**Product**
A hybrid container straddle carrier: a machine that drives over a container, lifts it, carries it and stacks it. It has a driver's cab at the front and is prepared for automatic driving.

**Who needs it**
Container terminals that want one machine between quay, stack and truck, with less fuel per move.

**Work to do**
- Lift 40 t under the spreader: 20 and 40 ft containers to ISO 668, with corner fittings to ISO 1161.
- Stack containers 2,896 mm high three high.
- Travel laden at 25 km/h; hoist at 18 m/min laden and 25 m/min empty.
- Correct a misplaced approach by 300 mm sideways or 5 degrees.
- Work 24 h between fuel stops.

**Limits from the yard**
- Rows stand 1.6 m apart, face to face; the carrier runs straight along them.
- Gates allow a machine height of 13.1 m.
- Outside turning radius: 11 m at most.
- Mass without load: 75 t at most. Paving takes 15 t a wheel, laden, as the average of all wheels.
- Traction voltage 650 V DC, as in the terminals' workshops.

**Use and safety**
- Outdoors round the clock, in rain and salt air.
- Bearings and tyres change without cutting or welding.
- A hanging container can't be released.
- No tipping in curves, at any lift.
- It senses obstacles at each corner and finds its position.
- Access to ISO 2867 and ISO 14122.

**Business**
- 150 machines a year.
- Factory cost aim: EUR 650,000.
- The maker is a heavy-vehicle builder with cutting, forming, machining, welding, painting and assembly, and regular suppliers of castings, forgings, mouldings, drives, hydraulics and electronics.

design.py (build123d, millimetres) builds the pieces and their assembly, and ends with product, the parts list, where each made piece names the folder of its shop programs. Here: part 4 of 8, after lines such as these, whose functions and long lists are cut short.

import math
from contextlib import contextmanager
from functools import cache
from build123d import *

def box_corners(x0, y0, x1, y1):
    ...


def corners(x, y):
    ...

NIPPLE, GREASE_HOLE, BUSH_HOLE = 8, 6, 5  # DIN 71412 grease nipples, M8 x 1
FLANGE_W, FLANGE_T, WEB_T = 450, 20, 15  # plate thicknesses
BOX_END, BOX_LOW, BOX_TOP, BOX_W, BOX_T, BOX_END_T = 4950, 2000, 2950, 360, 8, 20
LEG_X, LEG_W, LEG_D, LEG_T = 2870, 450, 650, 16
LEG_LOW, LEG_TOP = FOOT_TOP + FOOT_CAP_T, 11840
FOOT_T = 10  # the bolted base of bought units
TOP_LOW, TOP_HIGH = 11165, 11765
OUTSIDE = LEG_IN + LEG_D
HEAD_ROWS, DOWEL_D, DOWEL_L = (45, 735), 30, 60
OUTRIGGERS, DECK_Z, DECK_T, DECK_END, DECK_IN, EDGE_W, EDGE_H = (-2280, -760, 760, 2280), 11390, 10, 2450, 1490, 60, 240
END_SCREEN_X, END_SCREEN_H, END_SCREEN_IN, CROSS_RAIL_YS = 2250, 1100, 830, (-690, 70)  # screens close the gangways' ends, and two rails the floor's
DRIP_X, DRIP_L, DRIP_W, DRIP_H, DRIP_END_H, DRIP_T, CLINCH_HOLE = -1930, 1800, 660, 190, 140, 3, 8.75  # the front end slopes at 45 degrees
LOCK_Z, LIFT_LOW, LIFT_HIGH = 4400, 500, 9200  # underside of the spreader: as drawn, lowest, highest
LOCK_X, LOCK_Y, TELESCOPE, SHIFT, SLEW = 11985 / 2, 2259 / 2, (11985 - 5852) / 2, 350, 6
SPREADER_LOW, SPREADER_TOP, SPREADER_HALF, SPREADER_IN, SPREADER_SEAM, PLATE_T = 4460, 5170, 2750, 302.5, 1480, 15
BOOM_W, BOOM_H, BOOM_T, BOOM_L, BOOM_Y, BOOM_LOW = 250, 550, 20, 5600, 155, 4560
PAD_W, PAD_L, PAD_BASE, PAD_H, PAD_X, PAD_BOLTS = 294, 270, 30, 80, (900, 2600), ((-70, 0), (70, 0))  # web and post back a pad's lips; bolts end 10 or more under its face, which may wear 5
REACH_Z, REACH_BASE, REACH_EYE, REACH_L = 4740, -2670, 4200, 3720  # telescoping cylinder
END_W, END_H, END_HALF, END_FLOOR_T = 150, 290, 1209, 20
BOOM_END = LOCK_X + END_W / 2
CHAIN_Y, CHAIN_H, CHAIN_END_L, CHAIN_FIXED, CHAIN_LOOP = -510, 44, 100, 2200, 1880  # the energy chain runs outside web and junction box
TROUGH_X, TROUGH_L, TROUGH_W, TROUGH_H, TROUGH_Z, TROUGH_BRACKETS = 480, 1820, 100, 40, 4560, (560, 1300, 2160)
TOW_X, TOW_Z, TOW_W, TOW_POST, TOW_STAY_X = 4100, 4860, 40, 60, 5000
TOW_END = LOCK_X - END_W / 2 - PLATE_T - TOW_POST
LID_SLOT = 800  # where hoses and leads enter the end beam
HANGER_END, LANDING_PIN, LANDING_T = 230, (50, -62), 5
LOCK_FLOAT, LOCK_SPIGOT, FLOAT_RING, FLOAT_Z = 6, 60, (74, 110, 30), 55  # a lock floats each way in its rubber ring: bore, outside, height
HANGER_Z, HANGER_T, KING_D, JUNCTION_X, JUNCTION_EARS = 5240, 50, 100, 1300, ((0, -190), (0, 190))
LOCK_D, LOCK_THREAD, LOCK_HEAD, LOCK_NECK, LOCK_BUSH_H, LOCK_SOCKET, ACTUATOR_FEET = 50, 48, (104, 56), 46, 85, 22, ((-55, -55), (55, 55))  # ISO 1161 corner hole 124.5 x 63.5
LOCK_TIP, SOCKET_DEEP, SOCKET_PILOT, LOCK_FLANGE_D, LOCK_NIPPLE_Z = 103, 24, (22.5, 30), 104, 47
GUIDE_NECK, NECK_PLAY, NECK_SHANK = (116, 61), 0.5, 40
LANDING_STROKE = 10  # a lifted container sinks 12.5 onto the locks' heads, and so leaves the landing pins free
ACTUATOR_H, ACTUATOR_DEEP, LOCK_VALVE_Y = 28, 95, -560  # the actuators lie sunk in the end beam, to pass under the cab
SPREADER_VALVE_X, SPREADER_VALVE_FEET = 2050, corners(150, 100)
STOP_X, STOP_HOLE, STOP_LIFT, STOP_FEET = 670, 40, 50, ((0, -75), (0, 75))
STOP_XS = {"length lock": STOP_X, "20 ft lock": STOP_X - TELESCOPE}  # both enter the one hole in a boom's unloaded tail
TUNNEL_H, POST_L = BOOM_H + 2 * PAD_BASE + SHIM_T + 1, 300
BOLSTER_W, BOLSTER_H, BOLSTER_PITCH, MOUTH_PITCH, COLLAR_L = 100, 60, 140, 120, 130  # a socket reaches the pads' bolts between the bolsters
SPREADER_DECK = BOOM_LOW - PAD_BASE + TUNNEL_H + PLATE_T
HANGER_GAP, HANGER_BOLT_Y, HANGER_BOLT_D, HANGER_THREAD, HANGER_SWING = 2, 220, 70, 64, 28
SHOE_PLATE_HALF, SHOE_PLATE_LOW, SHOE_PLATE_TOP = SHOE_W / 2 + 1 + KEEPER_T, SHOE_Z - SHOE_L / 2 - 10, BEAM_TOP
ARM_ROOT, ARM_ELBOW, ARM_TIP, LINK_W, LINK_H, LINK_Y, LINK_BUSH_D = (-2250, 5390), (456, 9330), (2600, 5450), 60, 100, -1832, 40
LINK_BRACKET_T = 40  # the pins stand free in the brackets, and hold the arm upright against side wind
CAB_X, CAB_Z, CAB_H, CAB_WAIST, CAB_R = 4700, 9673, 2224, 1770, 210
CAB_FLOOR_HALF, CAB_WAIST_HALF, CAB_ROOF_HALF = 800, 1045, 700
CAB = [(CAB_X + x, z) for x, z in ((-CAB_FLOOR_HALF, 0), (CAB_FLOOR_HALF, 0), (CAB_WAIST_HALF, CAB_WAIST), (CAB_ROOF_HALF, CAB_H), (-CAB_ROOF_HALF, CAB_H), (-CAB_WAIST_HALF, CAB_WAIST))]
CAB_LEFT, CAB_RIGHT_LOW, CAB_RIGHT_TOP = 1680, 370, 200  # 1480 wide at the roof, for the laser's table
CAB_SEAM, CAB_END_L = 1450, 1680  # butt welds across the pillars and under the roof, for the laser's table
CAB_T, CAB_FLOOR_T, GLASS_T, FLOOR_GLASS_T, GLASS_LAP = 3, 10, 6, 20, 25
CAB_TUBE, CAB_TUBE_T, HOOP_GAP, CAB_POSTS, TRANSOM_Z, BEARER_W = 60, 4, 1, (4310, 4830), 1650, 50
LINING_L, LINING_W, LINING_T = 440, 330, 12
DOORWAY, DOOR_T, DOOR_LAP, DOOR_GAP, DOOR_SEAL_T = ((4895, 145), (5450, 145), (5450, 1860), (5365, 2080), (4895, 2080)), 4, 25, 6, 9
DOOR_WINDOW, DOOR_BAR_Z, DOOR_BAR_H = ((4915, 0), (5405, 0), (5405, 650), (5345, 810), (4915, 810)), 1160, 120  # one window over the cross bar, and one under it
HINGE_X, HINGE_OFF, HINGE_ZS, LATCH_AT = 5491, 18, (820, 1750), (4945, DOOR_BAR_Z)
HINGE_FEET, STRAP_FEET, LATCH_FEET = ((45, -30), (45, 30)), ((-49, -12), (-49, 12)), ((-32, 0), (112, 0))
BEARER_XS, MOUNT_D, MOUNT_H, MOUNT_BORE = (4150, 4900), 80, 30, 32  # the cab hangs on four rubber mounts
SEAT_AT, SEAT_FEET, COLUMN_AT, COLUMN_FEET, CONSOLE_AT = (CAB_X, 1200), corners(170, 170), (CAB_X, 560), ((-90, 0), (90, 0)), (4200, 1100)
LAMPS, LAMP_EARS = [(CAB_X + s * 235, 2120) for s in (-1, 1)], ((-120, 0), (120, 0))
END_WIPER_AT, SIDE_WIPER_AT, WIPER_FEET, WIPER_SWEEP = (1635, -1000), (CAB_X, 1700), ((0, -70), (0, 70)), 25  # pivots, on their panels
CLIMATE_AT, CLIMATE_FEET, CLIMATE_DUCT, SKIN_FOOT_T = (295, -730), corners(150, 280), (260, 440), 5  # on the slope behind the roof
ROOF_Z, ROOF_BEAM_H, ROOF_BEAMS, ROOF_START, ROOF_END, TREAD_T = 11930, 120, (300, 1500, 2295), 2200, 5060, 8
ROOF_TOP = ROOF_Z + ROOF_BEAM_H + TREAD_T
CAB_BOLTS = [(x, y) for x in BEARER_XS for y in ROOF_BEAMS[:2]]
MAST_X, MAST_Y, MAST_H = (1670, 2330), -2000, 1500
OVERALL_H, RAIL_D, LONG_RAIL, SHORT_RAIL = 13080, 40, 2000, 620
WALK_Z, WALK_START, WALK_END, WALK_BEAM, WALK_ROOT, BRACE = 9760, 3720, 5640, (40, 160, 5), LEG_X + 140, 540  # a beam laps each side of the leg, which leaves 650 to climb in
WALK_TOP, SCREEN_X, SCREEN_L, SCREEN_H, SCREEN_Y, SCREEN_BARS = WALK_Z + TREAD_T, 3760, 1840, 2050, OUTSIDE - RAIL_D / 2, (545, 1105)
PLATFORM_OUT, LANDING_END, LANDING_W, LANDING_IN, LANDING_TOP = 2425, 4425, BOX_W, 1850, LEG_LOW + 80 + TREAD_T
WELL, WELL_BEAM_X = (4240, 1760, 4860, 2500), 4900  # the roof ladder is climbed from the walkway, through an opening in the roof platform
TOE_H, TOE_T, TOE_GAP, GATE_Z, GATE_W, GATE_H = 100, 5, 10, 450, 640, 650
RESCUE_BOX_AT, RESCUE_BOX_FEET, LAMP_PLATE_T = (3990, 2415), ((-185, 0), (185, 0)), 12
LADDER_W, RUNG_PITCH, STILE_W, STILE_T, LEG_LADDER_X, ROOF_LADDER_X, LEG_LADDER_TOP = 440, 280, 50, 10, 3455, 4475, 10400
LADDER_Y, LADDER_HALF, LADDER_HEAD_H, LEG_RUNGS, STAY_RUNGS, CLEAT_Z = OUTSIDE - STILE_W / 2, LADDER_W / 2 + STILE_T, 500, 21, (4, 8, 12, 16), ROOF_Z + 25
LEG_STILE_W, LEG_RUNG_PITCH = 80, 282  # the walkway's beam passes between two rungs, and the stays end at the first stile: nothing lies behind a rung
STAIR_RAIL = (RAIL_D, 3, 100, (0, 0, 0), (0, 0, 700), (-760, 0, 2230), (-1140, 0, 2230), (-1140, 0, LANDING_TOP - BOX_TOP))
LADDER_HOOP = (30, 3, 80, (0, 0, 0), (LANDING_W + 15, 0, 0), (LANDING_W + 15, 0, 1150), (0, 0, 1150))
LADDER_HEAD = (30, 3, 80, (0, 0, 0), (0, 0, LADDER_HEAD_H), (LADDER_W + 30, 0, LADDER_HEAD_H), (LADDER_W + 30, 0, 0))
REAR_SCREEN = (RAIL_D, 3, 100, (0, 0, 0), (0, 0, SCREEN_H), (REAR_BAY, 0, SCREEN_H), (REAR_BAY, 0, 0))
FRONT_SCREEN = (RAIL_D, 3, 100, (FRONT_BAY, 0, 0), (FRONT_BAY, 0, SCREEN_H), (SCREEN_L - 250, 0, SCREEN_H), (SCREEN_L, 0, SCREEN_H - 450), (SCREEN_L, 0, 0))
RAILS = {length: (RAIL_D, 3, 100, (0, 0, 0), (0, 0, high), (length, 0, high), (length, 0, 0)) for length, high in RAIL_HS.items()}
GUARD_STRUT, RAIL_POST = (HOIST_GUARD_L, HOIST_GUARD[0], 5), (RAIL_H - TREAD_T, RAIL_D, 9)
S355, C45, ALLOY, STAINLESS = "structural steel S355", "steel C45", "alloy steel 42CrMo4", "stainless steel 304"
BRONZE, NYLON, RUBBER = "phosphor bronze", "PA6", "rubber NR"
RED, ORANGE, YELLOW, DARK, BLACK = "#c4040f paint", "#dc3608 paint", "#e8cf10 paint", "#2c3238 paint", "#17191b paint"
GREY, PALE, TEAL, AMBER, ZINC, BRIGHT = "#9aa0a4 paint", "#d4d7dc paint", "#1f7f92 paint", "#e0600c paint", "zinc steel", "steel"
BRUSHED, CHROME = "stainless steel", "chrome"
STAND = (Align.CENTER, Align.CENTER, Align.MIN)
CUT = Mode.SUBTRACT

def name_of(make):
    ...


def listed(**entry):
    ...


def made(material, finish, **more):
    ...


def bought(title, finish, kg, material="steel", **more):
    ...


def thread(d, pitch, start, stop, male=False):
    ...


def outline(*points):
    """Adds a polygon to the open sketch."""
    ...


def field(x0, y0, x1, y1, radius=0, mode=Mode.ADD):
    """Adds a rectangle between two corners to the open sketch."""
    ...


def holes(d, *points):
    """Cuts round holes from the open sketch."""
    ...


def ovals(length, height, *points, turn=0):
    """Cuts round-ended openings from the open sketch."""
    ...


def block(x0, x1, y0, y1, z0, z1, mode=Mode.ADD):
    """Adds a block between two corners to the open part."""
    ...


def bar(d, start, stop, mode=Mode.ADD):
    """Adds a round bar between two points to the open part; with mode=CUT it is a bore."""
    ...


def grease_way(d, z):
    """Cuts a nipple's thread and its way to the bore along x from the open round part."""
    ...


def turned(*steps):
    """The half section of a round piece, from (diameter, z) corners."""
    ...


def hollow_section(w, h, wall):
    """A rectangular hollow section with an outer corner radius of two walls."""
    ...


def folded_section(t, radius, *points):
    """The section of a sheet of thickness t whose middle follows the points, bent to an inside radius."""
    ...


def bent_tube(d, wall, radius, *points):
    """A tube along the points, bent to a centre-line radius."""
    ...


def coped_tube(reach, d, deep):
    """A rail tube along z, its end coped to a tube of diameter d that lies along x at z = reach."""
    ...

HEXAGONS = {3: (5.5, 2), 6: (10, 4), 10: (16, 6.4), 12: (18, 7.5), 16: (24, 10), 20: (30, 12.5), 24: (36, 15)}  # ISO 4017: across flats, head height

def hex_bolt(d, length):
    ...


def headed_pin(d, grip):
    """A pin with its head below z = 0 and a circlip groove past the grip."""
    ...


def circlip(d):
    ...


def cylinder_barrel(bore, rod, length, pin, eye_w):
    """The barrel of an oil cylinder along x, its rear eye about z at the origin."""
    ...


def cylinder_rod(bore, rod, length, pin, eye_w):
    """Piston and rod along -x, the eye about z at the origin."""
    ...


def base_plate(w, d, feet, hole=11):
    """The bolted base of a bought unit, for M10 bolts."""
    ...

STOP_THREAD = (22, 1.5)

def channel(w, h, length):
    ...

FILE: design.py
def spreader_plate(top, *tapped):
    with BuildPart() as part:
        with BuildSketch():
            field(0, -SPREADER_IN, SPREADER_HALF, SPREADER_IN)
            holes(11, *[(x + u, -BOOM_Y) for x in PAD_X for u, _ in PAD_BOLTS])
            ovals(500, 200, (1450, BOOM_Y))  # drain and inspection opening
            if top:
                locks = [(abs(x), math.copysign(BOOM_Y, -x)) for x in STOP_XS.values()]
                holes(10, *tapped, *[(x + u, y + v) for x, y in locks for u, v in STOP_FEET])  # M10
                holes(STOP_HOLE, *locks)
        extrude(amount=PLATE_T)
    return part.part


@made(S355, ORANGE)
def make_spreader_floor():
    return spreader_plate(False)


@made(S355, ORANGE)
def make_spreader_top():
    return spreader_plate(True, *[(SPREADER_VALVE_X + u, v) for u, v in SPREADER_VALVE_FEET])


@made(S355, ORANGE)
def make_bolster():
    with BuildPart() as part:  # carries the load of a pad or hanger to the webs, and seats the top frame on a leg
        Box(BOLSTER_W, BOLSTER_H, 2 * SPREADER_IN)
    return part.part


@made(S355, ORANGE)
def make_collar_block():
    with BuildPart() as part:  # hangs the mouth post on the hanger, which closes the collar round the boom
        Box(30, HANGER_Z - SPREADER_DECK, COLLAR_L, align=STAND)
    return part.part


@made(S355, ORANGE)
def make_tunnel_post():
    with BuildPart() as part:
        with BuildSketch():
            field(SPREADER_HALF - POST_L, 0, SPREADER_HALF, TUNNEL_H)
            holes(50, (-REACH_BASE, REACH_Z - BOOM_LOW + PAD_BASE))
        extrude(amount=PLATE_T)
    return part.part


def hanger(play):
    with BuildPart() as part:
        with BuildSketch():
            field(-270, -SPREADER_IN - 35, HANGER_END, SPREADER_IN + 35, 20)
            if play:
                ovals(KING_D + 2 * play, KING_D + 1.5, (0, 0))  # the pins draw apart as the spreader slews
            else:
                holes(KING_D + 2, (0, 0))
            ovals(HANGER_BOLT_D + 6 + 2 * HANGER_SWING + play, HANGER_BOLT_D + 6, *[(play / 2, s * HANGER_BOLT_Y) for s in (-1, 1)])
            ovals(200, 70, (PAD_X[1] + PAD_BOLTS[1][0] - LEG_X - 65, -BOOM_Y))  # over a slide pad's bolt
        extrude(amount=HANGER_T)
    return part.part


@made(S355, ORANGE)
def make_front_hanger():
    return hanger(0)


@made(S355, ORANGE)
def make_rear_hanger():
    return hanger(46)


@made(S355, ORANGE)
def make_boom():
    with BuildPart() as part:
        extrude(hollow_section(BOOM_W, BOOM_H, BOOM_T), -BOOM_L)
        high, back = REACH_Z - BOOM_LOW - BOOM_H / 2, REACH_EYE - BOOM_END
        bar(50, (-BOOM_W, high, back), (BOOM_W, high, back), CUT)
        bar(STOP_HOLE, (0, 0, STOP_X - BOOM_END), (0, BOOM_H, STOP_X - BOOM_END), CUT)
    return part.part


@made(S355, ORANGE)
def make_boom_diaphragm():
    with BuildPart() as part:  # leads the pull of the end beam's lids across the boom
        Box(END_W, BOOM_W - 2 * BOOM_T, PLATE_T, align=STAND)
    return part.part


def end_wall(tall):
    """A wall of the end beam, which closes the boom or is notched for it."""
    with BuildPart() as part:
        with BuildSketch():
            field(-END_HALF, 0, END_HALF, END_H)
            field(-BOOM_Y - BOOM_W / 2, BOOM_LOW - LOCK_Z, -BOOM_Y + BOOM_W / 2, BOOM_LOW + BOOM_H - LOCK_Z, mode=Mode.ADD if tall else CUT)
            ovals(420, 80, (0, 85))
        extrude(amount=PLATE_T)
    return part.part


@made(S355, ORANGE)
def make_end_beam_face():
    return end_wall(True)


@made(S355, ORANGE)
def make_end_beam_back():
    return end_wall(False)


@made(S355, ORANGE)
def make_end_beam_floor():
    with BuildPart() as part:
        with BuildSketch():
            Rectangle(END_W, 2 * END_HALF)
            holes(LOCK_SPIGOT + 2 * LOCK_FLOAT, (0, -LOCK_Y), (0, LOCK_Y))
            holes(24, *[(LANDING_PIN[0], s * (LOCK_Y + LANDING_PIN[1])) for s in (-1, 1)])  # M24 for the landing pins
        extrude(amount=END_FLOOR_T)
    return part.part


@made(S355, ORANGE)
def make_landing_plate():
    with BuildPart() as part:  # rests on the container's corner casting
        with BuildSketch():
            field(-END_W / 2, -95, END_W / 2, 75)
            RectangleRounded(*(size + 2 * LOCK_FLOAT + 1 for size in GUIDE_NECK), 6, mode=CUT)  # keeps the guide neck from turning
            holes(34, LANDING_PIN)
        extrude(amount=LANDING_T)
    return part.part


def end_lid(start, hand):
    with BuildPart() as part:
        with BuildSketch():
            field(-END_W / 2, start, END_W / 2, hand * END_HALF)
            holes(112, (0, hand * LOCK_Y))  # passes the socket for the lock's nut
            holes(10, *[(u, y + v) for y in ((LOCK_Y,) if hand > 0 else (-LOCK_Y, LOCK_VALVE_Y)) for u, v in ACTUATOR_FEET])  # M10
            ovals(240, 80, (0, hand * LID_SLOT), turn=90)
        extrude(amount=PLATE_T)
    return part.part


@made(S355, ORANGE)
def make_long_end_lid():
    return end_lid(BOOM_W / 2 - BOOM_Y, 1)


@made(S355, ORANGE)
def make_short_end_lid():
    return end_lid(-BOOM_W / 2 - BOOM_Y, -1)


@made(S355, ORANGE)
def make_end_beam_cap():
    with BuildPart() as part:
        with BuildSketch():
            outline((-200, 60), (-120, 0), (110, 0), (110, END_H), (-200, END_H))
            field(-55, 160, 55, 230, 15, CUT)  # window for the lock's indicator
            holes(30, (0, LOCK_NIPPLE_Z))  # for the grease gun
        extrude(amount=10)
    return part.part


@made(S355, ORANGE)
def make_boom_gusset():
    with BuildPart() as part:
        with BuildSketch():
            outline((0, 0), (0, 30 + LOCK_Z - BOOM_LOW), (-25, 30 + LOCK_Z - BOOM_LOW), (-80, -20), (-80, 0))
        extrude(amount=PLATE_T)
    return part.part


@made(S355, BLACK)
def make_hose_rail():
    return channel(TROUGH_W, TROUGH_H, TROUGH_L)


@made(S355, BLACK)
def make_trough_bracket():
    with BuildPart() as part:
        Box(12, 40, -CHAIN_Y + TROUGH_W / 2 - SPREADER_IN - WEB_T, align=STAND)
    return part.part


@made(S355, ORANGE)
def make_tow_post():
    with BuildPart() as part:
        extrude(hollow_section(TOW_POST, TOW_POST, 5), -400)
    return part.part


@made(S355, BLACK)
def make_tow_arm():
    with BuildPart() as part:  # reaches back from the end beam, and passes outside the spreader as the boom comes in
        extrude(hollow_section(TOW_W, TOW_W, 4), TOW_END - TOW_X)
    return part.part


@made(S355, BLACK)
def make_tow_stay():
    run = TOW_END - TOW_STAY_X
    with BuildPart() as part:
        with BuildSketch():
            outline((0, 0), (110, 0), (run, -270), (run, -310))
        extrude(amount=8)
    return part.part


@bought("weld-on end block with hose couplings and socket, of a harnessed energy chain 44 x 75, R150, that carries two hoses and a 12-core lead", BLACK, 1.5)
def make_chain_end():
    with BuildPart() as part:
        block(0, CHAIN_END_L, -30, 30, 0, CHAIN_H)
    return part.part


@made(S355, BRIGHT)
def make_lock_bush():
    bore, neck = LOCK_D + 0.2, FLOAT_RING[0]
    with BuildPart() as part:  # its flange slides on the end beam's floor
        revolve(turned((LOCK_SPIGOT + 2, END_FLOOR_T), (LOCK_FLANGE_D, END_FLOOR_T), (LOCK_FLANGE_D, FLOAT_Z), (neck, FLOAT_Z), (neck, LOCK_BUSH_H - 1), (neck - 2, LOCK_BUSH_H),
                       (bore, LOCK_BUSH_H), (bore, NECK_SHANK), (LOCK_SPIGOT, NECK_SHANK), (LOCK_SPIGOT, END_FLOOR_T + 1)), Axis.Z)
        grease_way(LOCK_FLANGE_D, LOCK_NIPPLE_Z)
    return part.part


def neck_section():
    bore, long, shank, nose = LOCK_D + 0.3, GUIDE_NECK[0], LOCK_SPIGOT + 0.08, 1 - LOCK_NECK
    return turned((bore + 2, nose), (LOCK_HEAD[0], nose), (long, nose + 12), (long, -NECK_PLAY), (shank, -NECK_PLAY), (shank, NECK_SHANK - 1), (shank - 2, NECK_SHANK), (bore, NECK_SHANK), (bore, nose + 1))


@made(ALLOY, "blackened steel")
def make_guide_neck():
    long, wide = GUIDE_NECK
    with BuildPart() as part:  # for the 124.5 x 63.5 hole of an ISO 1161 corner casting
        revolve(neck_section(), Axis.Z)
        for s in (-1, 1):
            block(-long, long, s * wide / 2, s * long, -LOCK_NECK, 0, CUT)
    return part.part


@made(S355, ORANGE)
def make_float_plate():
    with BuildPart() as part:
        with BuildSketch():
            Rectangle(END_W, END_W)
            holes(FLOAT_RING[1], (0, 0))
        extrude(amount=PLATE_T)
    return part.part


@bought("centring ring 72 x 110 x 30, NBR 70 Shore A", "black rubber", 0.19, "rubber NBR")
def make_float_ring():
    neck, outside, high = FLOAT_RING
    bore = neck - 2  # stretched onto the bush
    with BuildPart() as part:
        revolve(turned((bore, 0), (outside - 4, 0), (outside, 3), (outside, high), (bore, high)), Axis.Z)
    return part.part


LOCK_SEAT = LOCK_BUSH_H + 10


@made(ALLOY, "blackened steel", threads=[thread(LOCK_THREAD, 2, (0, 0, LOCK_SEAT), (0, 0, LOCK_SEAT + 46), True)])
def make_twistlock():
    long, wide = LOCK_HEAD
    top = LOCK_SEAT + 46
    with BuildPart() as part:  # a drop forging, quenched and tempered to 32 HRC
        revolve(turned((0, -LOCK_TIP), (40, -LOCK_TIP), (long, -62), (long, -LOCK_NECK), (LOCK_D, -LOCK_NECK), (LOCK_D, LOCK_SEAT - 4), (LOCK_THREAD - 3, LOCK_SEAT - 4), (LOCK_THREAD - 3, LOCK_SEAT), (LOCK_THREAD, LOCK_SEAT),
                       (LOCK_THREAD, top - 2), (LOCK_THREAD - 4, top), (0, top)), Axis.Z)
        for s in (-1, 1):
            block(-long, long, s * wide / 2, s * long, -LOCK_TIP, -LOCK_NECK, CUT)
        with BuildSketch(Plane.XY.offset(top)):
            RegularPolygon(LOCK_SOCKET / 2, 6, major_radius=False)
        extrude(amount=-SOCKET_DEEP, mode=CUT)
        bar(SOCKET_PILOT[0], (0, 0, top), (0, 0, top - SOCKET_PILOT[1]), CUT)
    return part.part


@made(BRONZE, "bronze")
def make_lock_washer():
    with BuildPart() as part:
        revolve(turned((LOCK_D + 0.4, 0), (80, 0), (80, 10), (LOCK_D + 0.4, 10)), Axis.Z)
    return part.part


@bought("self-locking nut M48 x 2, class 10", ZINC, 0.75, threads=[thread(LOCK_THREAD, 2, (0, 0, 0), (0, 0, 38))])
def make_twistlock_nut():
    with BuildPart() as part:
        with BuildSketch():
            RegularPolygon(35, 6, major_radius=False)
            holes(LOCK_THREAD, (0, 0))
        extrude(amount=38)
    return part.part


ACTUATOR = "hydraulic rotary actuator 90 degrees, 250 Nm at 140 bar, with two position switches and an Oldham coupling for 6 mm of offset"


@bought(ACTUATOR, GREY, 8)
def make_lock_actuator():
    with BuildPart() as part:
        extrude(base_plate(150, 150, ACTUATOR_FEET), FOOT_T)
        bar(105, (0, 0, -ACTUATOR_DEEP), (0, 0, ACTUATOR_H))
        revolve(turned((0, -ACTUATOR_DEEP), (35.1, -ACTUATOR_DEEP), (35.1, -70), (70.1, -70), (70.1, 0), (0, 0)), Axis.Z, mode=CUT)
    return part.part


@bought(ACTUATOR, BRIGHT, 4.4)
def make_lock_actuator_shaft():
    shoulder = LOCK_SEAT + 51 - END_H  # 5 above the lock, which can rise 1.5
    with BuildPart() as part:
        revolve(turned((0, shoulder), (35, shoulder), (35, -138), (90, -138), (90, -99), (35, -99), (35, -69.8), (70, -69.8), (70, -0.2), (0, -0.2)), Axis.Z)
        with BuildSketch(Plane.XY.offset(shoulder)):
            RegularPolygon(LOCK_SOCKET / 2 - 0.1, 6, major_radius=False)
        extrude(amount=-SOCKET_DEEP)
    return part.part


@bought("sprung landing pin M24, stroke 10, with a positively opened safety contact that closes in the last 4 mm, 24 V, moulded lead with M12 plug", ZINC, 0.2, threads=[thread(24, 3, (0, 0, 0), (0, 0, 20), True)])
def make_landing_pin():
    tip = -LANDING_T - LANDING_STROKE
    with BuildPart() as part:
        revolve(turned((0, tip), (10, tip), (16, tip + 3), (16, -4), (30, -4), (30, 0), (24, 0), (24, 35), (0, 35)), Axis.Z)
    return part.part


# Its coil lies in series with the contacts of both landing pins, and its spring shuts the locks' oil lines: no signal turns a lock under a hanging load
@bought("twistlock blocking valve for two lines, shut without current, 140 bar, 24 V 20 W, with M12 sockets for two landing pins and two actuators", GREY, 5)
def make_lock_valve():
    with BuildPart() as part:
        extrude(base_plate(150, 150, ACTUATOR_FEET), FOOT_T)
        block(-40, 40, -45, 45, FOOT_T, 70)
        bar(40, (0, 45, 45), (0, 105, 45))
    return part.part


REACH_RAM = "hydraulic cylinder 80/63 x 3100 with stop tube, cross tubes for 50 mm pins, 140 bar"
BASE_TUBE, EYE_TUBE = 2 * (BOOM_Y - PLATE_T / 2) - 1, BOOM_W - 2 * BOOM_T - 1


@bought(REACH_RAM, BLACK, 95)
def make_reach_barrel():
    return cylinder_barrel(80, 63, REACH_L, 50, BASE_TUBE)


@bought(REACH_RAM, "chrome", 98)
def make_reach_piston():
    return cylinder_rod(80, 63, REACH_L - 30, 50, EYE_TUBE)


BASE_GRIP = SPREADER_IN + WEB_T + PLATE_T / 2


@made(C45, ZINC)
def make_reach_base_pin():
    return headed_pin(50, BASE_GRIP)


@made(C45, ZINC)
def make_reach_eye_pin():
    return headed_pin(50, BOOM_W)


@bought("spreader valve block, 60 l/min, 200 bar for side shift, 140 bar for locks and booms, port relief 45 bar on the booms' pistons, 24 V", GREY, 40)
def make_spreader_valves():
    with BuildPart() as part:
        extrude(base_plate(340, 240, SPREADER_VALVE_FEET), FOOT_T)
        block(-170, 170, -70, 70, FOOT_T, 110)
        for x in (-110, 0, 110):
            bar(50, (x, -115, 135), (x, 115, 135))
            block(x - 30, x + 30, -40, 40, 110, 165)
    return part.part


LENGTH_LOCK = "length lock cylinder 50/38 x 50, 140 bar, with locking pin, valve and position switch, 24 V"


@bought(LENGTH_LOCK, DARK, 9)
def make_length_lock():
    with BuildPart() as part:
        extrude(base_plate(80, 200, STOP_FEET), FOOT_T)
        bar(74, (0, 0, FOOT_T), (0, 0, 200))
        with BuildSketch(Plane.XZ):
            outline((-20, 170), (40, 130), (130, 205), (110, 250), (-20, 230))  # valve
        extrude(amount=25, both=True)
        revolve(turned((0, 0), (STOP_HOLE - 1.9, 0), (STOP_HOLE - 1.9, 75), (50.1, 75), (50.1, 165), (0, 165)), Axis.Z, mode=CUT)
    return part.part


@bought(LENGTH_LOCK, BRIGHT, 1.7)
def make_length_lock_pin():
    d, tip = STOP_HOLE - 2, BOOM_LOW + BOOM_H - BOOM_T - 10 - SPREADER_DECK
    with BuildPart() as part:
        revolve(turned((0, tip), (d - 12, tip), (d, tip + 9), (d, 80), (50, 80), (50, 110), (0, 110)), Axis.Z)
    return part.part


@bought("spreader junction box with bus I/O modules and M12 sockets, 24 V, IP67", GREY, 9)
def make_junction_box():
    with BuildPart() as part:
        extrude(base_plate(120, 420, JUNCTION_EARS), FOOT_T)
        block(-170, 170, -170, 170, FOOT_T, 130)
    return part.part


# ---- Service arm
def link(start, stop):
    length = math.dist(start, stop)
    with BuildPart() as part:
        extrude(Pos(0, 0, -45) * hollow_section(LINK_W, LINK_H, 4), length + 90)
        for z in (0, length):
            bar(LINK_BUSH_D, (-LINK_W, 0, z), (LINK_W, 0, z), CUT)
    return part.part


@made(S355, DARK)
def make_upper_link():
    return link(ARM_ROOT, ARM_ELBOW)


@made(S355, DARK)
def make_lower_link():
    return link(ARM_ELBOW, ARM_TIP)


@made(S355, DARK)
def make_hose_clamp():
    with BuildPart() as part:  # straddles a link and its hoses
        with BuildSketch():
            field(-LINK_W / 2 - 10, 0, LINK_W / 2 + 10, LINK_H / 2 + 38, 8)
            field(-LINK_W / 2, 0, LINK_W / 2, LINK_H / 2 + 26, mode=CUT)
        extrude(amount=PLATE_T)
    return part.part


@bought("self-lubricating bronze bush with graphite plugs, 30 x 40 x 60", "bronze", 0.27, "bronze")
def make_link_bush():
    seat, half = LINK_BUSH_D + 0.05, LINK_W / 2
    with BuildPart() as part:
        revolve(turned((30, -half), (seat - 1, -half), (seat, 0.5 - half), (seat, half), (30, half)), Axis.Z)
    return part.part


@made(C45, ZINC)
def make_elbow_pin():
    return headed_pin(30, 2 * LINK_W + 1)


def link_bracket(reach, half):
    with BuildPart() as part:
        with BuildSketch():
            outline((-reach, -half), (12, -43), (12, 43), (-reach, half))
            Circle(45)
            holes(30, (0, 0))
        extrude(amount=LINK_BRACKET_T)
    return part.part


@made(S355, ORANGE)
def make_root_bracket():
    return link_bracket(ARM_ROOT[0] + LEG_X - LEG_W / 2, 170)


@made(S355, ORANGE)
def make_tip_bracket():
    return link_bracket(LEG_X - SHOE_PLATE_HALF - ARM_TIP[0], 90)


# ---- Cab: a welded tube frame under a sheet skin with a rolled roof, lined, with bonded panes, wipers and air conditioner
CAB_LEAN, CAB_FLARE = math.atan2(CAB_RIGHT_LOW - CAB_RIGHT_TOP, CAB_H), math.atan2(CAB_WAIST_HALF - CAB_FLOOR_HALF, CAB_WAIST)
FACET_WINDOWS = {0: (1050, -1560, 1500, -490), 1: (130, -1590, 1560, -440), 2: (125, -1590, 430, -320)}  # floor, front and rear, skylight
TRANSOM_LOW, TRANSOM_TOP = TRANSOM_Z - CAB_TUBE / 2, TRANSOM_Z + CAB_TUBE / 2
RIGHT_WINDOW = [(CAB_X + x, z) for x, z in ((-940, TRANSOM_LOW), (-745, 230), (745, 230), (940, TRANSOM_LOW))]
TOP_LIGHT = [(5650, TRANSOM_TOP), (5650, 1770), (5470, 2010), (5010, 2010), (4900, TRANSOM_TOP)]
QUARTER_LIGHT, BACK_LIGHT = [(4270, 1560), (3770, 1560), (3960, 200), (4270, 200)], box_corners(4350, 540, 4790, 1740)
WALL_OPENINGS = {-1: (RIGHT_WINDOW, TOP_LIGHT), 1: (QUARTER_LIGHT, BACK_LIGHT, DOORWAY)}
FRAME_DEEP, GLAND_AT = CAB_T + CAB_TUBE, (CLIMATE_AT[0], -CONSOLE_AT[1])


def cab_right(z):
    return CAB_RIGHT_LOW - z * math.tan(CAB_LEAN)


def cab_facet(k):
    """The inside of the skin from one corner of the outline to the next; z points out of the cab."""
    start, run = Vector(CAB[k]), Vector(CAB[(k + 1) % 6]) - Vector(CAB[k])
    return Plane(start, x_dir=run, z_dir=(run.Y, -run.X, 0))


def cab_corners(inset):
    """The corners of the outline, moved inward."""
    normals = [cab_facet(k).z_dir for k in range(6)]
    return [Vector(at) - (a + b) * inset / (1 + a.dot(b)) for at, a, b in zip(CAB, normals[-1:] + normals, normals)]


@made(S355, BLACK)
def make_cab_floor():
    with BuildPart() as part:
        with BuildSketch():
            field(0, -CAB_LEFT, 2 * CAB_FLOOR_HALF, -CAB_RIGHT_LOW)
            field(*FACET_WINDOWS[0], 50, CUT)
            holes(10, *[(x + u - CAB[0][0], -y - v) for (x, y), feet in ((SEAT_AT, SEAT_FEET), (COLUMN_AT, COLUMN_FEET), (CONSOLE_AT, COLUMN_FEET)) for u, v in feet])  # M10
        extrude(amount=CAB_FLOOR_T)
    return part.part


def hoop_path():
    """The middle line of half a side frame, from the sill's middle round to the roof's."""
    foot, nose, brow = cab_corners(CAB_TUBE / 2 + HOOP_GAP)[1:4]
    foot -= Vector(math.tan(CAB_FLARE), 1) * HOOP_GAP
    return Vector(CAB_X, foot.Y), foot, nose, brow, Vector(CAB_X, brow.Y)


HOOP_R = CAB_R - CAB_TUBE / 2
TRANSOM_HALF = CAB_FLOOR_HALF + TRANSOM_Z * math.tan(CAB_FLARE) - (CAB_TUBE + HOOP_GAP) / math.cos(CAB_FLARE)
BEARER_L = CAB_LEFT - FRAME_DEEP - cab_right(CAB_H - CAB_TUBE / 2) - FRAME_DEEP / math.cos(CAB_LEAN)


@made(S355, BLACK)
def make_cab_hoop():
    with BuildPart() as part:
        with BuildLine() as path:
            FilletPolyline(*hoop_path(), radius=HOOP_R)
        sweep(Plane(hoop_path()[0], x_dir=(0, 1, 0), z_dir=(1, 0, 0)) * hollow_section(CAB_TUBE, CAB_TUBE, CAB_TUBE_T), path.line)
    return part.part


@made(S355, BLACK)
def make_cab_post():
    with BuildPart() as part:
        extrude(hollow_section(CAB_TUBE, CAB_TUBE, CAB_TUBE_T), CAB_H - HOOP_GAP - 2 * CAB_TUBE)
    return part.part


@made(S355, BLACK)
def make_cab_transom():
    with BuildPart() as part:
        extrude(hollow_section(CAB_TUBE, CAB_TUBE, CAB_TUBE_T), CAB_WAIST_HALF, both=True)
        for s in (-1, 1):
            split(bisect_by=Plane((0, 0, s * TRANSOM_HALF), z_dir=(0, math.tan(CAB_FLARE), -s)))
    return part.part


@made(S355, BLACK)
def make_cab_hanger():
    with BuildPart() as part:  # lies under the roof, from one side frame to the other
        Box(BEARER_W, CAB_TUBE, CAB_LEFT, align=STAND)
        split(bisect_by=Plane((0, 0, BEARER_L), z_dir=(0, math.tan(CAB_LEAN), -1)))
        for z in [CAB_LEFT - FRAME_DEEP - y for y in ROOF_BEAMS[:2]]:
            bar(20, (0, -CAB_TUBE, z), (0, CAB_TUBE, z), CUT)  # M20
    return part.part


@made(S355, BLACK)
def make_cab_end():
    x, y = END_WIPER_AT
    with BuildPart() as part:
        with BuildSketch():
            outline((0, -CAB_RIGHT_LOW), (0, -CAB_LEFT), (CAB_END_L, -CAB_LEFT), (CAB_END_L, -cab_right(CAB_END_L * math.cos(CAB_FLARE))))
            field(*FACET_WINDOWS[1], 50, CUT)
            holes(CLINCH_HOLE, (x, y), *[(x + u, y + v) for u, v in WIPER_FEET])
        extrude(amount=CAB_T)
    return part.part


@made(S355, BLACK)
def make_cab_roof():
    seam = cab_facet(1).from_local_coords((CAB_END_L, 0, CAB_T / 2))
    with BuildPart() as part:  # one sheet, rolled round nose, brow and nape
        extrude(folded_section(CAB_T, CAB_R, seam, *cab_corners(-CAB_T / 2)[2:], Vector(2 * CAB_X - seam.X, seam.Y)), CAB_LEFT, dir=(0, 0, -1))
        split(bisect_by=Plane((0, 0, -CAB_RIGHT_LOW), z_dir=(0, math.tan(CAB_LEAN), -1)))
        with BuildSketch(cab_facet(2)):
            field(*FACET_WINDOWS[2], 50)
        with BuildSketch(cab_facet(3)), Locations(*[(CAB[3][0] - x, -y) for x, y in CAB_BOLTS]):
            Circle(11)
        with BuildSketch(cab_facet(4)):
            with Locations(GLAND_AT):
                Circle(30)  # cable gland
            with Locations(CLIMATE_AT):
                RectangleRounded(*CLIMATE_DUCT, 20)
                with Locations(*CLIMATE_FEET):
                    Circle(CLINCH_HOLE / 2)
        extrude(amount=2 * CAB_T, both=True, mode=CUT)
    return part.part


def window_shape(points, grow=0):
    with BuildSketch() as shape:
        outline(*points)
        fillet(shape.vertices(), 35)
        if grow:
            offset(amount=grow)
    return shape.sketch


def cab_wall(hand, upper):
    stretch = 1 if hand > 0 else (1 - CAB_T * math.sin(CAB_LEAN) / CAB_H) / math.cos(CAB_LEAN)
    with BuildPart() as part:
        with BuildSketch() as shape:
            outline(*[(x, z * stretch) for x, z in CAB])
            fillet(shape.vertices().sort_by(Axis.Y)[2:], CAB_R + (hand < 0))
            for points in WALL_OPENINGS[hand]:
                add(window_shape(points), mode=CUT)
            if hand > 0:
                holes(CLINCH_HOLE, *[(HINGE_X + u, z + v) for z in HINGE_ZS for u, v in HINGE_FEET])
            else:
                holes(11, *[(x + u, z + v) for x, z in LAMPS for u, v in LAMP_EARS])
                holes(CLINCH_HOLE, SIDE_WIPER_AT, *[(SIDE_WIPER_AT[0] + v, SIDE_WIPER_AT[1] - u) for u, v in WIPER_FEET])
            field(0, -10, 2 * CAB_X, CAB_SEAM, mode=CUT if upper else Mode.INTERSECT)
        extrude(amount=CAB_T)
    return part.part


@made(S355, BLACK)
def make_cab_right_wall():
    return cab_wall(-1, False)


@made(S355, BLACK)
def make_cab_right_header():
    return cab_wall(-1, True)


@made(S355, BLACK)
def make_cab_left_wall():
    return cab_wall(1, False)


@made(S355, BLACK)
def make_cab_left_header():
    return cab_wall(1, True)


@made("foam", "#26282b plastic")
def make_cab_lining():
    with BuildPart() as part:  # sound and heat insulation
        with BuildSketch():
            RectangleRounded(LINING_L - 2, LINING_W - 2, 10)
        extrude(amount=LINING_T)
    return part.part


@bought("half of a two-piece cab mount 80 x 30, 4 kN: rubber ring bonded to a steel washer and sleeve, for M20", "black rubber", 0.5)
def make_cab_mount():
    sleeve = MOUNT_H + (ROOF_TOP - ROOF_Z) / 2
    with BuildPart() as part:  # the bolt draws the two sleeves together, and the beam floats between the rings
        revolve(turned((22, 0), (MOUNT_D, 0), (MOUNT_D, 5), (MOUNT_D - 10, 5), (MOUNT_D - 2, 18), (MOUNT_D - 10, MOUNT_H), (MOUNT_BORE - 1, MOUNT_H), (MOUNT_BORE - 1, sleeve - 1), (MOUNT_BORE - 3, sleeve), (22, sleeve)), Axis.Z)
    return part.part

@made(S355, BLACK)
def make_cab_door():
    x, z = LATCH_AT
    with BuildPart() as part:
        with BuildSketch():
            add(window_shape(DOORWAY, DOOR_LAP))
            for s in (-1, 1):
                add(window_shape([(u, DOOR_BAR_Z + s * (DOOR_BAR_H / 2 + v)) for u, v in DOOR_WINDOW]), mode=CUT)
            field(x - 15, z - 14, x + 95, z + 14, 4, CUT)  # the latch's cam and inner handle go through
            holes(CLINCH_HOLE, *[(HINGE_X + u, high + v) for high in HINGE_ZS for u, v in STRAP_FEET], *[(x + u, z + v) for u, v in LATCH_FEET])
        extrude(amount=DOOR_T)
    return part.part


@bought("self-adhesive EPDM sponge strip 20 x 9, 5 m", "black rubber", 0.25, "foam")
def make_door_seal():
    with BuildPart() as part:  # the shut door squeezes it by a third
        with BuildSketch():
            add(window_shape(DOORWAY, 22))
            add(window_shape(DOORWAY, 2), mode=CUT)
        extrude(amount=DOOR_SEAL_T)
    return part.part


HINGE = "friction torque hinge 25 Nm with a stop at 90 degrees, stainless"
STRAP_FACE = DOOR_GAP + DOOR_T + 5 - HINGE_OFF


@bought(HINGE, BRUSHED, 0.6, STAINLESS)
def make_hinge_base():
    with BuildPart() as part:
        block(-8, 62, -HINGE_OFF, 5 - HINGE_OFF, -50, 50)
        block(STRAP_FACE, 12, 13, 28, -50, 50)  # the stop
        for s in (-1, 1):
            bar(24, (0, 0, s * 25), (0, 0, s * 50))
            block(STRAP_FACE, 10, -HINGE_OFF, 28, s * 25, s * 50)
        Cylinder(5, 100)
        for x, z in HINGE_FEET:
            bar(6.6, (x, -HINGE_OFF, z), (x, 0, z), CUT)
    return part.part


@bought(HINGE, BRUSHED, 0.25, STAINLESS)
def make_hinge_strap():
    with BuildPart() as part:
        Cylinder(12, 49.8)
        block(-59, -6, STRAP_FACE - 5, STRAP_FACE, -24.9, 24.9)
        Cylinder(5.02, 50, mode=CUT)
        for x, z in STRAP_FEET:
            bar(6.6, (x, -HINGE_OFF, z), (x, 0, z), CUT)
    return part.part


LATCH = "quarter-turn door latch with friction brake, gasket and a handle on each side, stainless"


@bought(LATCH, BRUSHED, 0.55, STAINLESS)
def make_latch_case():
    with BuildPart() as part:
        with BuildSketch():
            field(-44, -28, 128, 28, 10)
            holes(6.6, *LATCH_FEET)
        extrude(amount=5)
        bar(50, (0, 0, 5), (0, 0, 20))
        bar(16.1, (0, 0, 0), (0, 0, 20), CUT)
        block(-3, 16, -3, 16, 9.9, 16.1, CUT)  # stops the handle at both ends
    return part.part


@bought(LATCH, BRUSHED, 0.47, STAINLESS)
def make_latch_handle():
    behind = -DOOR_T - DOOR_GAP - CAB_T
    with BuildPart() as part:
        bar(16, (0, 0, -66), (0, 0, 56))
        block(0, 14, -3, 3, 10, 16)
        with BuildSketch(Plane.YZ):
            outline((-12, behind), (-2, behind), (12, behind - 5), (12, behind - 9), (-12, behind - 9))  # the cam's ramp draws the door onto its seal
        extrude(amount=-75)
        bar(14, (0, 0, 46), (120, 0, 46))
        bar(14, (0, 0, -56), (-75, 0, -56))
    return part.part


def pane(points, t=GLASS_T):
    with BuildPart() as part:
        extrude(window_shape(points, GLASS_LAP), t)
    return part.part


def facet_pane(k, t=GLASS_T):
    return pane(box_corners(*FACET_WINDOWS[k]), t)


GLASS = "#8fc4bf glass"


@bought("tinted safety glass 6 mm, side screen", GLASS, 42, "glass")
def make_side_screen():
    return pane([*RIGHT_WINDOW, *TOP_LIGHT[1:4], (4880, TRANSOM_LOW)])


@bought("tinted safety glass 6 mm, front or rear screen", GLASS, 27, "glass")
def make_end_screen():
    return facet_pane(1)


@bought("tinted safety glass 6 mm, skylight", GLASS, 7, "glass")
def make_skylight():
    return facet_pane(2)


@bought("laminated walk-on glass 20 mm, floor window", GLASS, 28, "glass")
def make_floor_pane():
    return facet_pane(0, FLOOR_GLASS_T)


@bought("tinted safety glass 6 mm, door window", GLASS, 7, "glass")
def make_door_pane():
    return pane(DOOR_WINDOW)


@bought("tinted toughened glass 6 mm, quarter window and emergency exit, with its hammer", GLASS, 19, "glass")
def make_quarter_pane():
    return pane([*QUARTER_LIGHT[1:], (QUARTER_LIGHT[0][0], BACK_LIGHT[0][1]), *BACK_LIGHT[1:], (BACK_LIGHT[0][0], QUARTER_LIGHT[0][1])])


@made(S355, BLACK)
def make_cab_eye():
    with BuildPart() as part:
        with BuildSketch():
            field(-45, 0, 45, 170)
            with Locations((0, 170)):
                Circle(45)
            ovals(110, 56, (0, 143), turn=90)
        extrude(amount=PLATE_T)
    return part.part


@bought("cab air conditioner 3.5 kW with heater, demister and fresh-air filter, 24 V 1500 W, with thermostat and thermal fuse", BLACK, 32, "ABS")
def make_air_conditioner():
    long, wide = (size / 2 - 10 for size in CLIMATE_DUCT)
    with BuildPart() as part:
        with BuildSketch():
            RectangleRounded(370, 600, 20)
            holes(6.6, *CLIMATE_FEET)
        extrude(amount=SKIN_FOOT_T)
        with BuildSketch():
            RectangleRounded(370, 520, 40)
        extrude(amount=170)
        block(-long, long, -wide, wide, -50, 0)  # air outlet
        for x in range(-140, 150, 40):
            block(x - 5, x + 5, -210, 210, 160, 170, CUT)
    return part.part


WIPER = "wiper motor 24 V 50 W with worm gear, park switch, sprung arm and 700 mm blade, IP66"


@bought(WIPER, BLACK, 1.6, "aluminium")
def make_wiper_motor():
    with BuildPart() as part:
        with BuildSketch():
            RectangleRounded(64, 170, 10)
            holes(6.6, *WIPER_FEET)
        extrude(amount=SKIN_FOOT_T)
        block(-32, 32, -52, 52, 0, 80)
        revolve(turned((0, 39.9), (40.2, 39.9), (40.2, 55.1), (14.1, 55.1), (14.1, 80), (0, 80)), Axis.Z, mode=CUT)
    return part.part


@bought(WIPER, BLACK, 1.1)
def make_wiper_arm():
    with BuildPart() as part:
        revolve(turned((0, 40), (40, 40), (40, 55), (14, 55), (14, 100), (0, 100)), Axis.Z)
        with BuildSketch(Plane.XZ):
            outline((-12, 90), (60, 90), (750, 26), (750, 36), (60, 102), (-12, 102))
            outline((400, GLASS_T + 0.1), (1100, GLASS_T + 0.1), (1100, 14), (750, 30), (400, 14))
        extrude(amount=5, both=True)
    return part.part


@bought("air-sprung driver's seat", BLACK, 45, "foam")
def make_seat():
    with BuildPart() as part:
        extrude(base_plate(380, 380, SEAT_FEET), FOOT_T)
        block(-130, 130, -130, 130, FOOT_T, 380)
        with BuildSketch(Plane.YZ) as shape:
            outline((-280, 380), (240, 380), (350, 1130), (370, 1330), (270, 1340), (130, 520), (-280, 520))
            fillet(shape.vertices(), 35)
        extrude(amount=140, both=True)
        for s in (-1, 1):
            block(s * 140, s * 250, -140, 140, 400, 540)
    return part.part


@bought("steering column with wheel, feel servo, two angle sensors and pedals, 24 V", BLACK, 18, "aluminium")
def make_steering_column():
    with BuildPart() as part:
        extrude(base_plate(220, 160, COLUMN_FEET), FOOT_T)
        bar(100, (0, 0, FOOT_T), (0, 0, 780))
        bar(24, (-170, 0, 770), (170, 0, 770))
        with Locations((0, 0, 770)):
            Torus(175, 16)
    return part.part


@bought("control armrest with joystick, display, main switch and spreader stop, 24 V, CAN", DARK, 22, "ABS", threads=[thread(*STOP_THREAD, (0, 120, 760), (0, 120, 740))])
def make_console():
    with BuildPart() as part:
        extrude(base_plate(220, 200, COLUMN_FEET), FOOT_T)
        block(-60, 60, -90, 90, FOOT_T, 640)
        block(-65, 65, -330, 200, 640, 760)
        bar(36, (0, -150, 760), (0, -150, 900))
        block(-65, 65, -330, -290, 760, 1150)
        bar(22, (0, 120, 740), (0, 120, 760), CUT)
    return part.part


# ---- Platforms, rails and ladders
@made(S355, DARK)
def make_roof_stool():
    with BuildPart() as part:
        extrude(hollow_section(200, 80, 8), ROOF_Z - TOP_HIGH)
    return part.part


@made(S355, DARK)
def make_cab_beam():
    with BuildPart() as part:
        block(-40, 40, -ROOF_BEAM_H / 2, ROOF_BEAM_H / 2, 2750, ROOF_END)
        for x in BEARER_XS:
            bar(MOUNT_BORE, (0, -ROOF_BEAM_H, x), (0, ROOF_BEAM_H, x), CUT)
    return part.part


def platform_beam(start, stop):
    with BuildPart() as part:
        extrude(Pos(0, 0, start) * hollow_section(80, ROOF_BEAM_H, 8), stop - start)
    return part.part


@made(S355, DARK)
def make_roof_beam():
    return platform_beam(ROOF_START, ROOF_LADDER_X - LADDER_HALF - FOOT_T)


@made(S355, DARK)
def make_well_beam():
    return platform_beam(ROOF_BEAMS[1] + 40, PLATFORM_OUT - 5)


@made(S355, DARK)
def make_well_stub():
    return platform_beam(ROOF_LADDER_X + LADDER_HALF + FOOT_T, WELL_BEAM_X - 40)


@made(S355, DARK)
def make_ladder_cleat():
    with BuildPart() as part:
        with BuildSketch():
            field(ROOF_BEAMS[2] - 40, 0, OUTSIDE, ROOF_BEAM_H)
            holes(10, (LADDER_Y, CLEAT_Z - ROOF_Z))  # M10
        extrude(amount=FOOT_T)
    return part.part


def tread(x0, y0, x1, y1, drilled=None, t=TREAD_T, well=None):
    """A floor plate with drains; drilled gives the places of its holes by their diameter."""
    with BuildPart() as part:
        with BuildSketch():
            field(x0, y0, x1, y1)
            ovals(140, 20, *[(x, (y0 + y1) / 2) for x in range(int(x0) + 200, int(well[0] if well else x1) - 150, 300)])  # drains
            for d, points in (drilled or {}).items():
                holes(d, *points)
            if well:
                field(*well, 40, CUT)
        extrude(amount=t)
    return part.part


@made(S355, DARK)
def make_right_roof_tread():
    return tread(2750, 0, ROOF_END, 1200, {MOUNT_BORE: CAB_BOLTS[::2]})


@made(S355, DARK)
def make_left_roof_tread():
    with BuildPart() as part:
        add(tread(ROOF_START, 1200, 4960, PLATFORM_OUT - 5, {MOUNT_BORE: CAB_BOLTS[1::2]}, well=WELL))
        block(ROOF_START, END_SCREEN_X + 10, 0, DECK_IN + 10, 0, TREAD_T, CUT)  # clears the gangway's screen
    return part.part


@made(S355, DARK)
def make_walkway_tread():
    return tread(WALK_START, CAB_LEFT + 20, WALK_END, OUTSIDE + WALK_BEAM[0], {10: [(RESCUE_BOX_AT[0] + u, RESCUE_BOX_AT[1] + v) for u, v in RESCUE_BOX_FEET]})  # M10


@made(S355, DARK)
def make_landing_tread():
    return tread(3100, LANDING_IN, LANDING_END, OUTSIDE + 10)


@made(S355, DARK)
def make_walkway_beam():
    with BuildPart() as part:
        extrude(hollow_section(*WALK_BEAM), WALK_END - WALK_ROOT)
    return part.part


@made(S355, DARK)
def make_walkway_brace():
    with BuildPart() as part:
        with BuildSketch():
            outline((0, BRACE), (BRACE, 0), (BRACE + 140, 0), (0, BRACE + 140))
        extrude(amount=PLATE_T)
    return part.part


@made(S355, DARK)
def make_landing_beam():
    with BuildPart() as part:
        extrude(hollow_section(80, 80, 6), LANDING_END - LEG_X - LEG_W / 2)
    return part.part


@made(S355, DARK)
def make_long_rail():
    return bent_tube(*RAILS[LONG_RAIL])


@made(S355, DARK)
def make_short_rail():
    return bent_tube(*RAILS[SHORT_RAIL])


def knee_rail(length):
    with BuildPart() as part:
        Box(8, 30, length + RAIL_D, align=STAND)
    return part.part


@made(S355, DARK)
def make_long_knee_rail():
    return knee_rail(LONG_RAIL)


@made(S355, DARK)
def make_short_knee_rail():
    return knee_rail(SHORT_RAIL)


@made(S355, DARK)
def make_screen_bar():
    return knee_rail(SCREEN_L)


def toe_board(length):
    with BuildPart() as part:
        Box(TOE_T, TOE_H, length + RAIL_D, align=STAND)
    return part.part


@made(S355, DARK)
def make_short_toe_board():
    return toe_board(SHORT_RAIL)


@made(S355, DARK)
def make_screen_toe_board():
    return toe_board(SCREEN_L)


@made(S355, DARK)
def make_rear_screen_hoop():
    return bent_tube(*REAR_SCREEN)


@made(S355, DARK)
def make_front_screen_hoop():
    return bent_tube(*FRONT_SCREEN)


GATE = "self-closing safety gate 650 with a sprung weld-on hinge, ISO 14122"


@bought(GATE, DARK, 2.2)
def make_gate_hinge():
    with BuildPart() as part:
        block(-30, 20, -20, 20, 0, GATE_H)
        block(-22, 20, -20, 20, 25, GATE_H - 25, CUT)
        bar(16.1, (0, 0, 0), (0, 0, GATE_H), CUT)
        block(-3, 16, -3, 16, 9.9, 16.1, CUT)  # stops the gate at both ends
    return part.part


@bought(GATE, DARK, 4)
def make_gate():
    low, top = 50, GATE_H - 50
    with BuildPart() as part:
        bar(16, (0, 0, 0), (0, 0, GATE_H))
        bar(36, (0, 0, 25.1), (0, 0, GATE_H - 25.1))
        block(0, 14, -3, 3, 10, 16)
        add(bent_tube(28, 2, 80, (0, 0, low), (GATE_W, 0, low), (GATE_W, 0, top), (0, 0, top)))
    return part.part


@bought("steel box with rescue descender and 15 m of rope, EN 341", DARK, 9)
def make_rescue_box():
    with BuildPart() as part:
        extrude(base_plate(400, 80, RESCUE_BOX_FEET), FOOT_T)
        block(-165, 165, -40, 35, FOOT_T, 400)
        block(-160, 160, 35, 40, 70, 395)  # lid
        for x, z in corners(140, 140):
            bar(16, (x, 40, z + 232), (x, 44, z + 232))
    return part.part


@made(S355, DARK)
def make_lamp_plate():
    with BuildPart() as part:
        with BuildSketch():
            RectangleRounded(500, 70, 10)
            holes(10, *LAMP_EARS)  # M10
        extrude(amount=LAMP_PLATE_T)
    return part.part


@bought("LED walkway lamp, 24 V 10 W, IP67", PALE, 0.6, "aluminium")
def make_walkway_lamp():
    with BuildPart() as part:
        extrude(base_plate(270, 50, LAMP_EARS), FOOT_T)
        block(-100, 100, -25, 25, FOOT_T, 35)
    return part.part


@made(S355, DARK)
def make_rail_post():
    return coped_tube(*RAIL_POST)


@made(S355, DARK)
def make_post_foot():
    with BuildPart() as part:
        Box(100, 60, TREAD_T, align=STAND)
    return part.part


@made(S355, DARK)
def make_stair_rail():
    return bent_tube(*STAIR_RAIL)


@made(S355, DARK)
def make_ladder_hoop():
    return bent_tube(*LADDER_HOOP)


@made(S355, DARK)
def make_ladder_head():
    return bent_tube(*LADDER_HEAD)


@made(S355, DARK)
def make_ladder_stay():
    with BuildPart() as part:
        extrude(hollow_section(WALK_BEAM[0], WALK_BEAM[0], 4), LEG_LADDER_X - LADDER_HALF - LEG_X - LEG_W / 2)
    return part.part


def stile(length, *bolted, wide=STILE_W):
    with BuildPart() as part:
        Box(STILE_T, wide, length, align=STAND)
        for z in bolted:
            bar(11, (-STILE_T, 0, z), (STILE_T, 0, z), CUT)
    return part.part


@made(S355, DARK)
def make_leg_stile():
    return stile(LEG_LADDER_TOP - LANDING_TOP, wide=LEG_STILE_W)


@made(S355, DARK)
def make_roof_stile():
    return stile(OVERALL_H - WALK_TOP, CLEAT_Z - WALK_TOP)


@made(S355, DARK)
def make_landing_stile():
    return stile(LEG_LOW + 70 - BOX_TOP)


def rung(length):
    with BuildPart() as part:
        Cylinder(12.5, length)
    return part.part


@made(S355, DARK)
def make_rung():
    return rung(LADDER_W)


@made(S355, DARK)
def make_short_rung():
    return rung(LANDING_W)


@made(S355, DARK)
def make_mast():
    with BuildPart() as part:
        Cylinder(22.5, MAST_H, align=STAND)
        bar(24, (0, 0, MAST_H), (0, 0, MAST_H - 40), CUT)  # M24
    return part.part


@bought("amber beacon, 24 V 10 W, stud M24", "#f0a040 plastic", 0.6, "PC", threads=[thread(24, 3, (0, 0, 0), (0, 0, -25), True)])
def make_beacon():
    with BuildPart() as part:
        revolve(turned((0, -25), (24, -25), (24, 0), (95, 0), (85, 90), (50, 105), (0, 105)), Axis.Z)
    return part.part


@bought("positioning and radio antenna, stud M24", GREY, 0.3, "ASA", threads=[thread(24, 3, (0, 0, 0), (0, 0, -25), True)])
def make_antenna():
    with BuildPart() as part:
        revolve(turned((0, -25), (24, -25), (24, 0), (60, 0), (60, 60), (30, 90), (0, 90)), Axis.Z)
    return part.part


# ---- Standard fasteners, class 8.8, and 10.9 from M24; those in tapped holes are set with thread lock
@listed(bought="ISO4017 M3x6")
def make_bolt_m3x6():
    return hex_bolt(3, 6)


@listed(bought="ISO4017 M6x16")
def make_bolt_m6x16():
    return hex_bolt(6, 16)


@listed(bought="ISO4017 M10x20")
def make_bolt_m10x20():
    return hex_bolt(10, 20)


@listed(bought="ISO4017 M10x35")
def make_bolt_m10x35():
    return hex_bolt(10, 35)


@listed(bought="ISO4017 M10x40")
def make_bolt_m10x40():
    return hex_bolt(10, 40)


@listed(bought="ISO4017 M16x45")
def make_bolt_m16x45():
    return hex_bolt(16, 45)


@listed(bought="ISO4017 M20x60")
def make_bolt_m20x60():
    return hex_bolt(20, 60)


@listed(bought="ISO4017 M20x150")
def make_bolt_m20x150():
    return hex_bolt(20, 150)


@listed(bought="ISO4017 M20x250")
def make_bolt_m20x250():
    return hex_bolt(20, 250)


@listed(bought="ISO4017 M24x50")
def make_bolt_m24x50():
    return hex_bolt(24, 50)


@listed(bought="ISO4017 M24x60")
def make_bolt_m24x60():
    return hex_bolt(24, 60)


@listed(bought="ISO4017 M24x90")
def make_bolt_m24x90():
    return hex_bolt(24, 90)


@listed(bought="ISO7040 M10")
def make_nut_m10():
    with BuildPart() as part:
        with BuildSketch():
            RegularPolygon(HEXAGONS[10][0] / 2, 6, major_radius=False)
        extrude(amount=8.4)
        bar(15, (0, 0, 8.4), (0, 0, 11.4))
        bar(10, (0, 0, 0), (0, 0, 11.4), CUT)
    return part.part


@listed(bought="CLINCH M6", material="hardened stainless steel A286", finish=BRUSHED)  # the grade for stainless sheet
def make_clinch_nut():
    with BuildPart() as part:
        revolve(turned((6, -0.9), (8.7, -0.9), (8.7, 0), (11, 0), (11, 4), (6, 4)), Axis.Z)
    return part.part


@bought("grease nipple DIN 71412 A, M8 x 1", ZINC, 0.005, threads=[thread(NIPPLE, 1, (0, 0, 0), (0, 0, -6), True)])
def make_grease_nipple():
    with BuildPart() as part:
        with BuildSketch():
            RegularPolygon(4.5, 6, major_radius=False)
        extrude(amount=3)
        revolve(turned((0, -6), (NIPPLE, -6), (NIPPLE, 3), (5, 5), (6.5, 7), (5, 9.5), (0, 9.5)), Axis.Z)
    return part.part


@bought("dowel pin ISO 8735 30 m6 x 60, hardened, with pull thread", BRIGHT, 0.3)
def make_dowel():
    d = DOWEL_D + 0.02
    with BuildPart() as part:
        revolve(turned((0, 0), (d - 2, 0), (d, 4), (d, DOWEL_L - 1), (d - 2, DOWEL_L), (0, DOWEL_L)), Axis.Z)
    return part.part


@bought("shaft circlip DIN 471 30 x 1.5", "blackened spring steel", 0.003, "spring steel")
def make_circlip_30():
    return circlip(30)


@bought("shaft circlip DIN 471 50 x 2", "blackened spring steel", 0.01, "spring steel")
def make_circlip_50():
    return circlip(50)


@bought("shaft circlip DIN 471 60 x 2", "blackened spring steel", 0.013, "spring steel")
def make_circlip_60():
    return circlip(60)


# ---- The plan: where each copy stands, what carries it and what joins it, in the order of assembly
COPIES, BODIES, JOINS, JOINTS, LOOPS, COUPLES, STOPS, SPRINGS, DRIVES, CABLES, WHEELS = {}, {"frame": []}, [], [], [], [], [], [], [], [], []
STATIONS, CARRIERS, STEPS = [Location()], ["frame"], [[]]
UP, DOWN, FORE, AFT, LEFT, RIGHT = (Vector(v) for v in ((0, 0, 1), (0, 0, -1), (1, 0, 0), (-1, 0, 0), (0, 1, 0), (0, -1, 0)))
HALF_TURN, OVER, OUTBOARD = Rot(0, 0, 180), Rot(180, 0, 0), Rot(0, 0, -90)


def aim(at, z, x=None):
    """A place whose z axis points along z."""
    return Plane(Vector(at), x_dir=x, z_dir=z).location


def side(x, y, z):
    """A place for a sketch in x and z, which grows toward -y."""
    return aim((x, y, z), RIGHT, FORE)


def across(x, y, z):
    """A place for a sketch in y and z, which grows toward +x."""
    return aim((x, y, z), FORE, LEFT)


def point(at):
    return [round(v, 3) for v in (STATIONS[-1] * Pos(at)).position]


def heading(way):
    return [round(v, 6) for v in (STATIONS[-1] * Pos(way)).position - STATIONS[-1].position]


@contextmanager
def station(place):
    STATIONS.append(STATIONS[-1] * place)
    yield
    STATIONS.pop()


@contextmanager
def body(name):
    CARRIERS.append(name)
    yield name
    CARRIERS.pop()


def step(names, way):
    """One step of the order; way leads from the place outward, in one move or a list of them."""
    moves = {"path": [heading(w) for w in way]} if isinstance(way, list) else {"from": heading(way.normalized()), "travel": round(way.length, 1)} if way else {}
    STEPS[-1].append({"put": names, **(moves if any("put" in s for s in STEPS[-1]) else {})})


@contextmanager
def group(name, way=None):
    """What is built aside and then fitted as one."""
    name = f"{name} {sum(len(places) for places in COPIES.values())}"
    STEPS.append([])
    yield
    steps = STEPS.pop()
    STEPS[-1].append({"group": name, "steps": steps})
    step(["@" + name], way)


def stand(make, place, on=None, **joins):
    """Adds a copy to a body, with its joins (weld=[copies] and the like), and gives its name."""
    places = COPIES.setdefault(name_of(make), [])
    places.append(STATIONS[-1] * place)
    name = f"{name_of(make)}-{len(places)}"
    BODIES.setdefault(on or CARRIERS[-1], []).append(name)
    JOINS.extend([name, other, kind] for kind, others in joins.items() for other in ([others] if isinstance(others, str) else others))
    return name


def put(make, place, way=None, on=None, **joins):
    name = stand(make, place, on, **joins)
    step([name], way)
    return name


def unit(way, *names):
    """The parts of a bought unit go in together."""
    step(list(names), way)
    return names


def along(place, length):
    """A way along a place's own z axis."""
    return Plane(place).z_dir * length
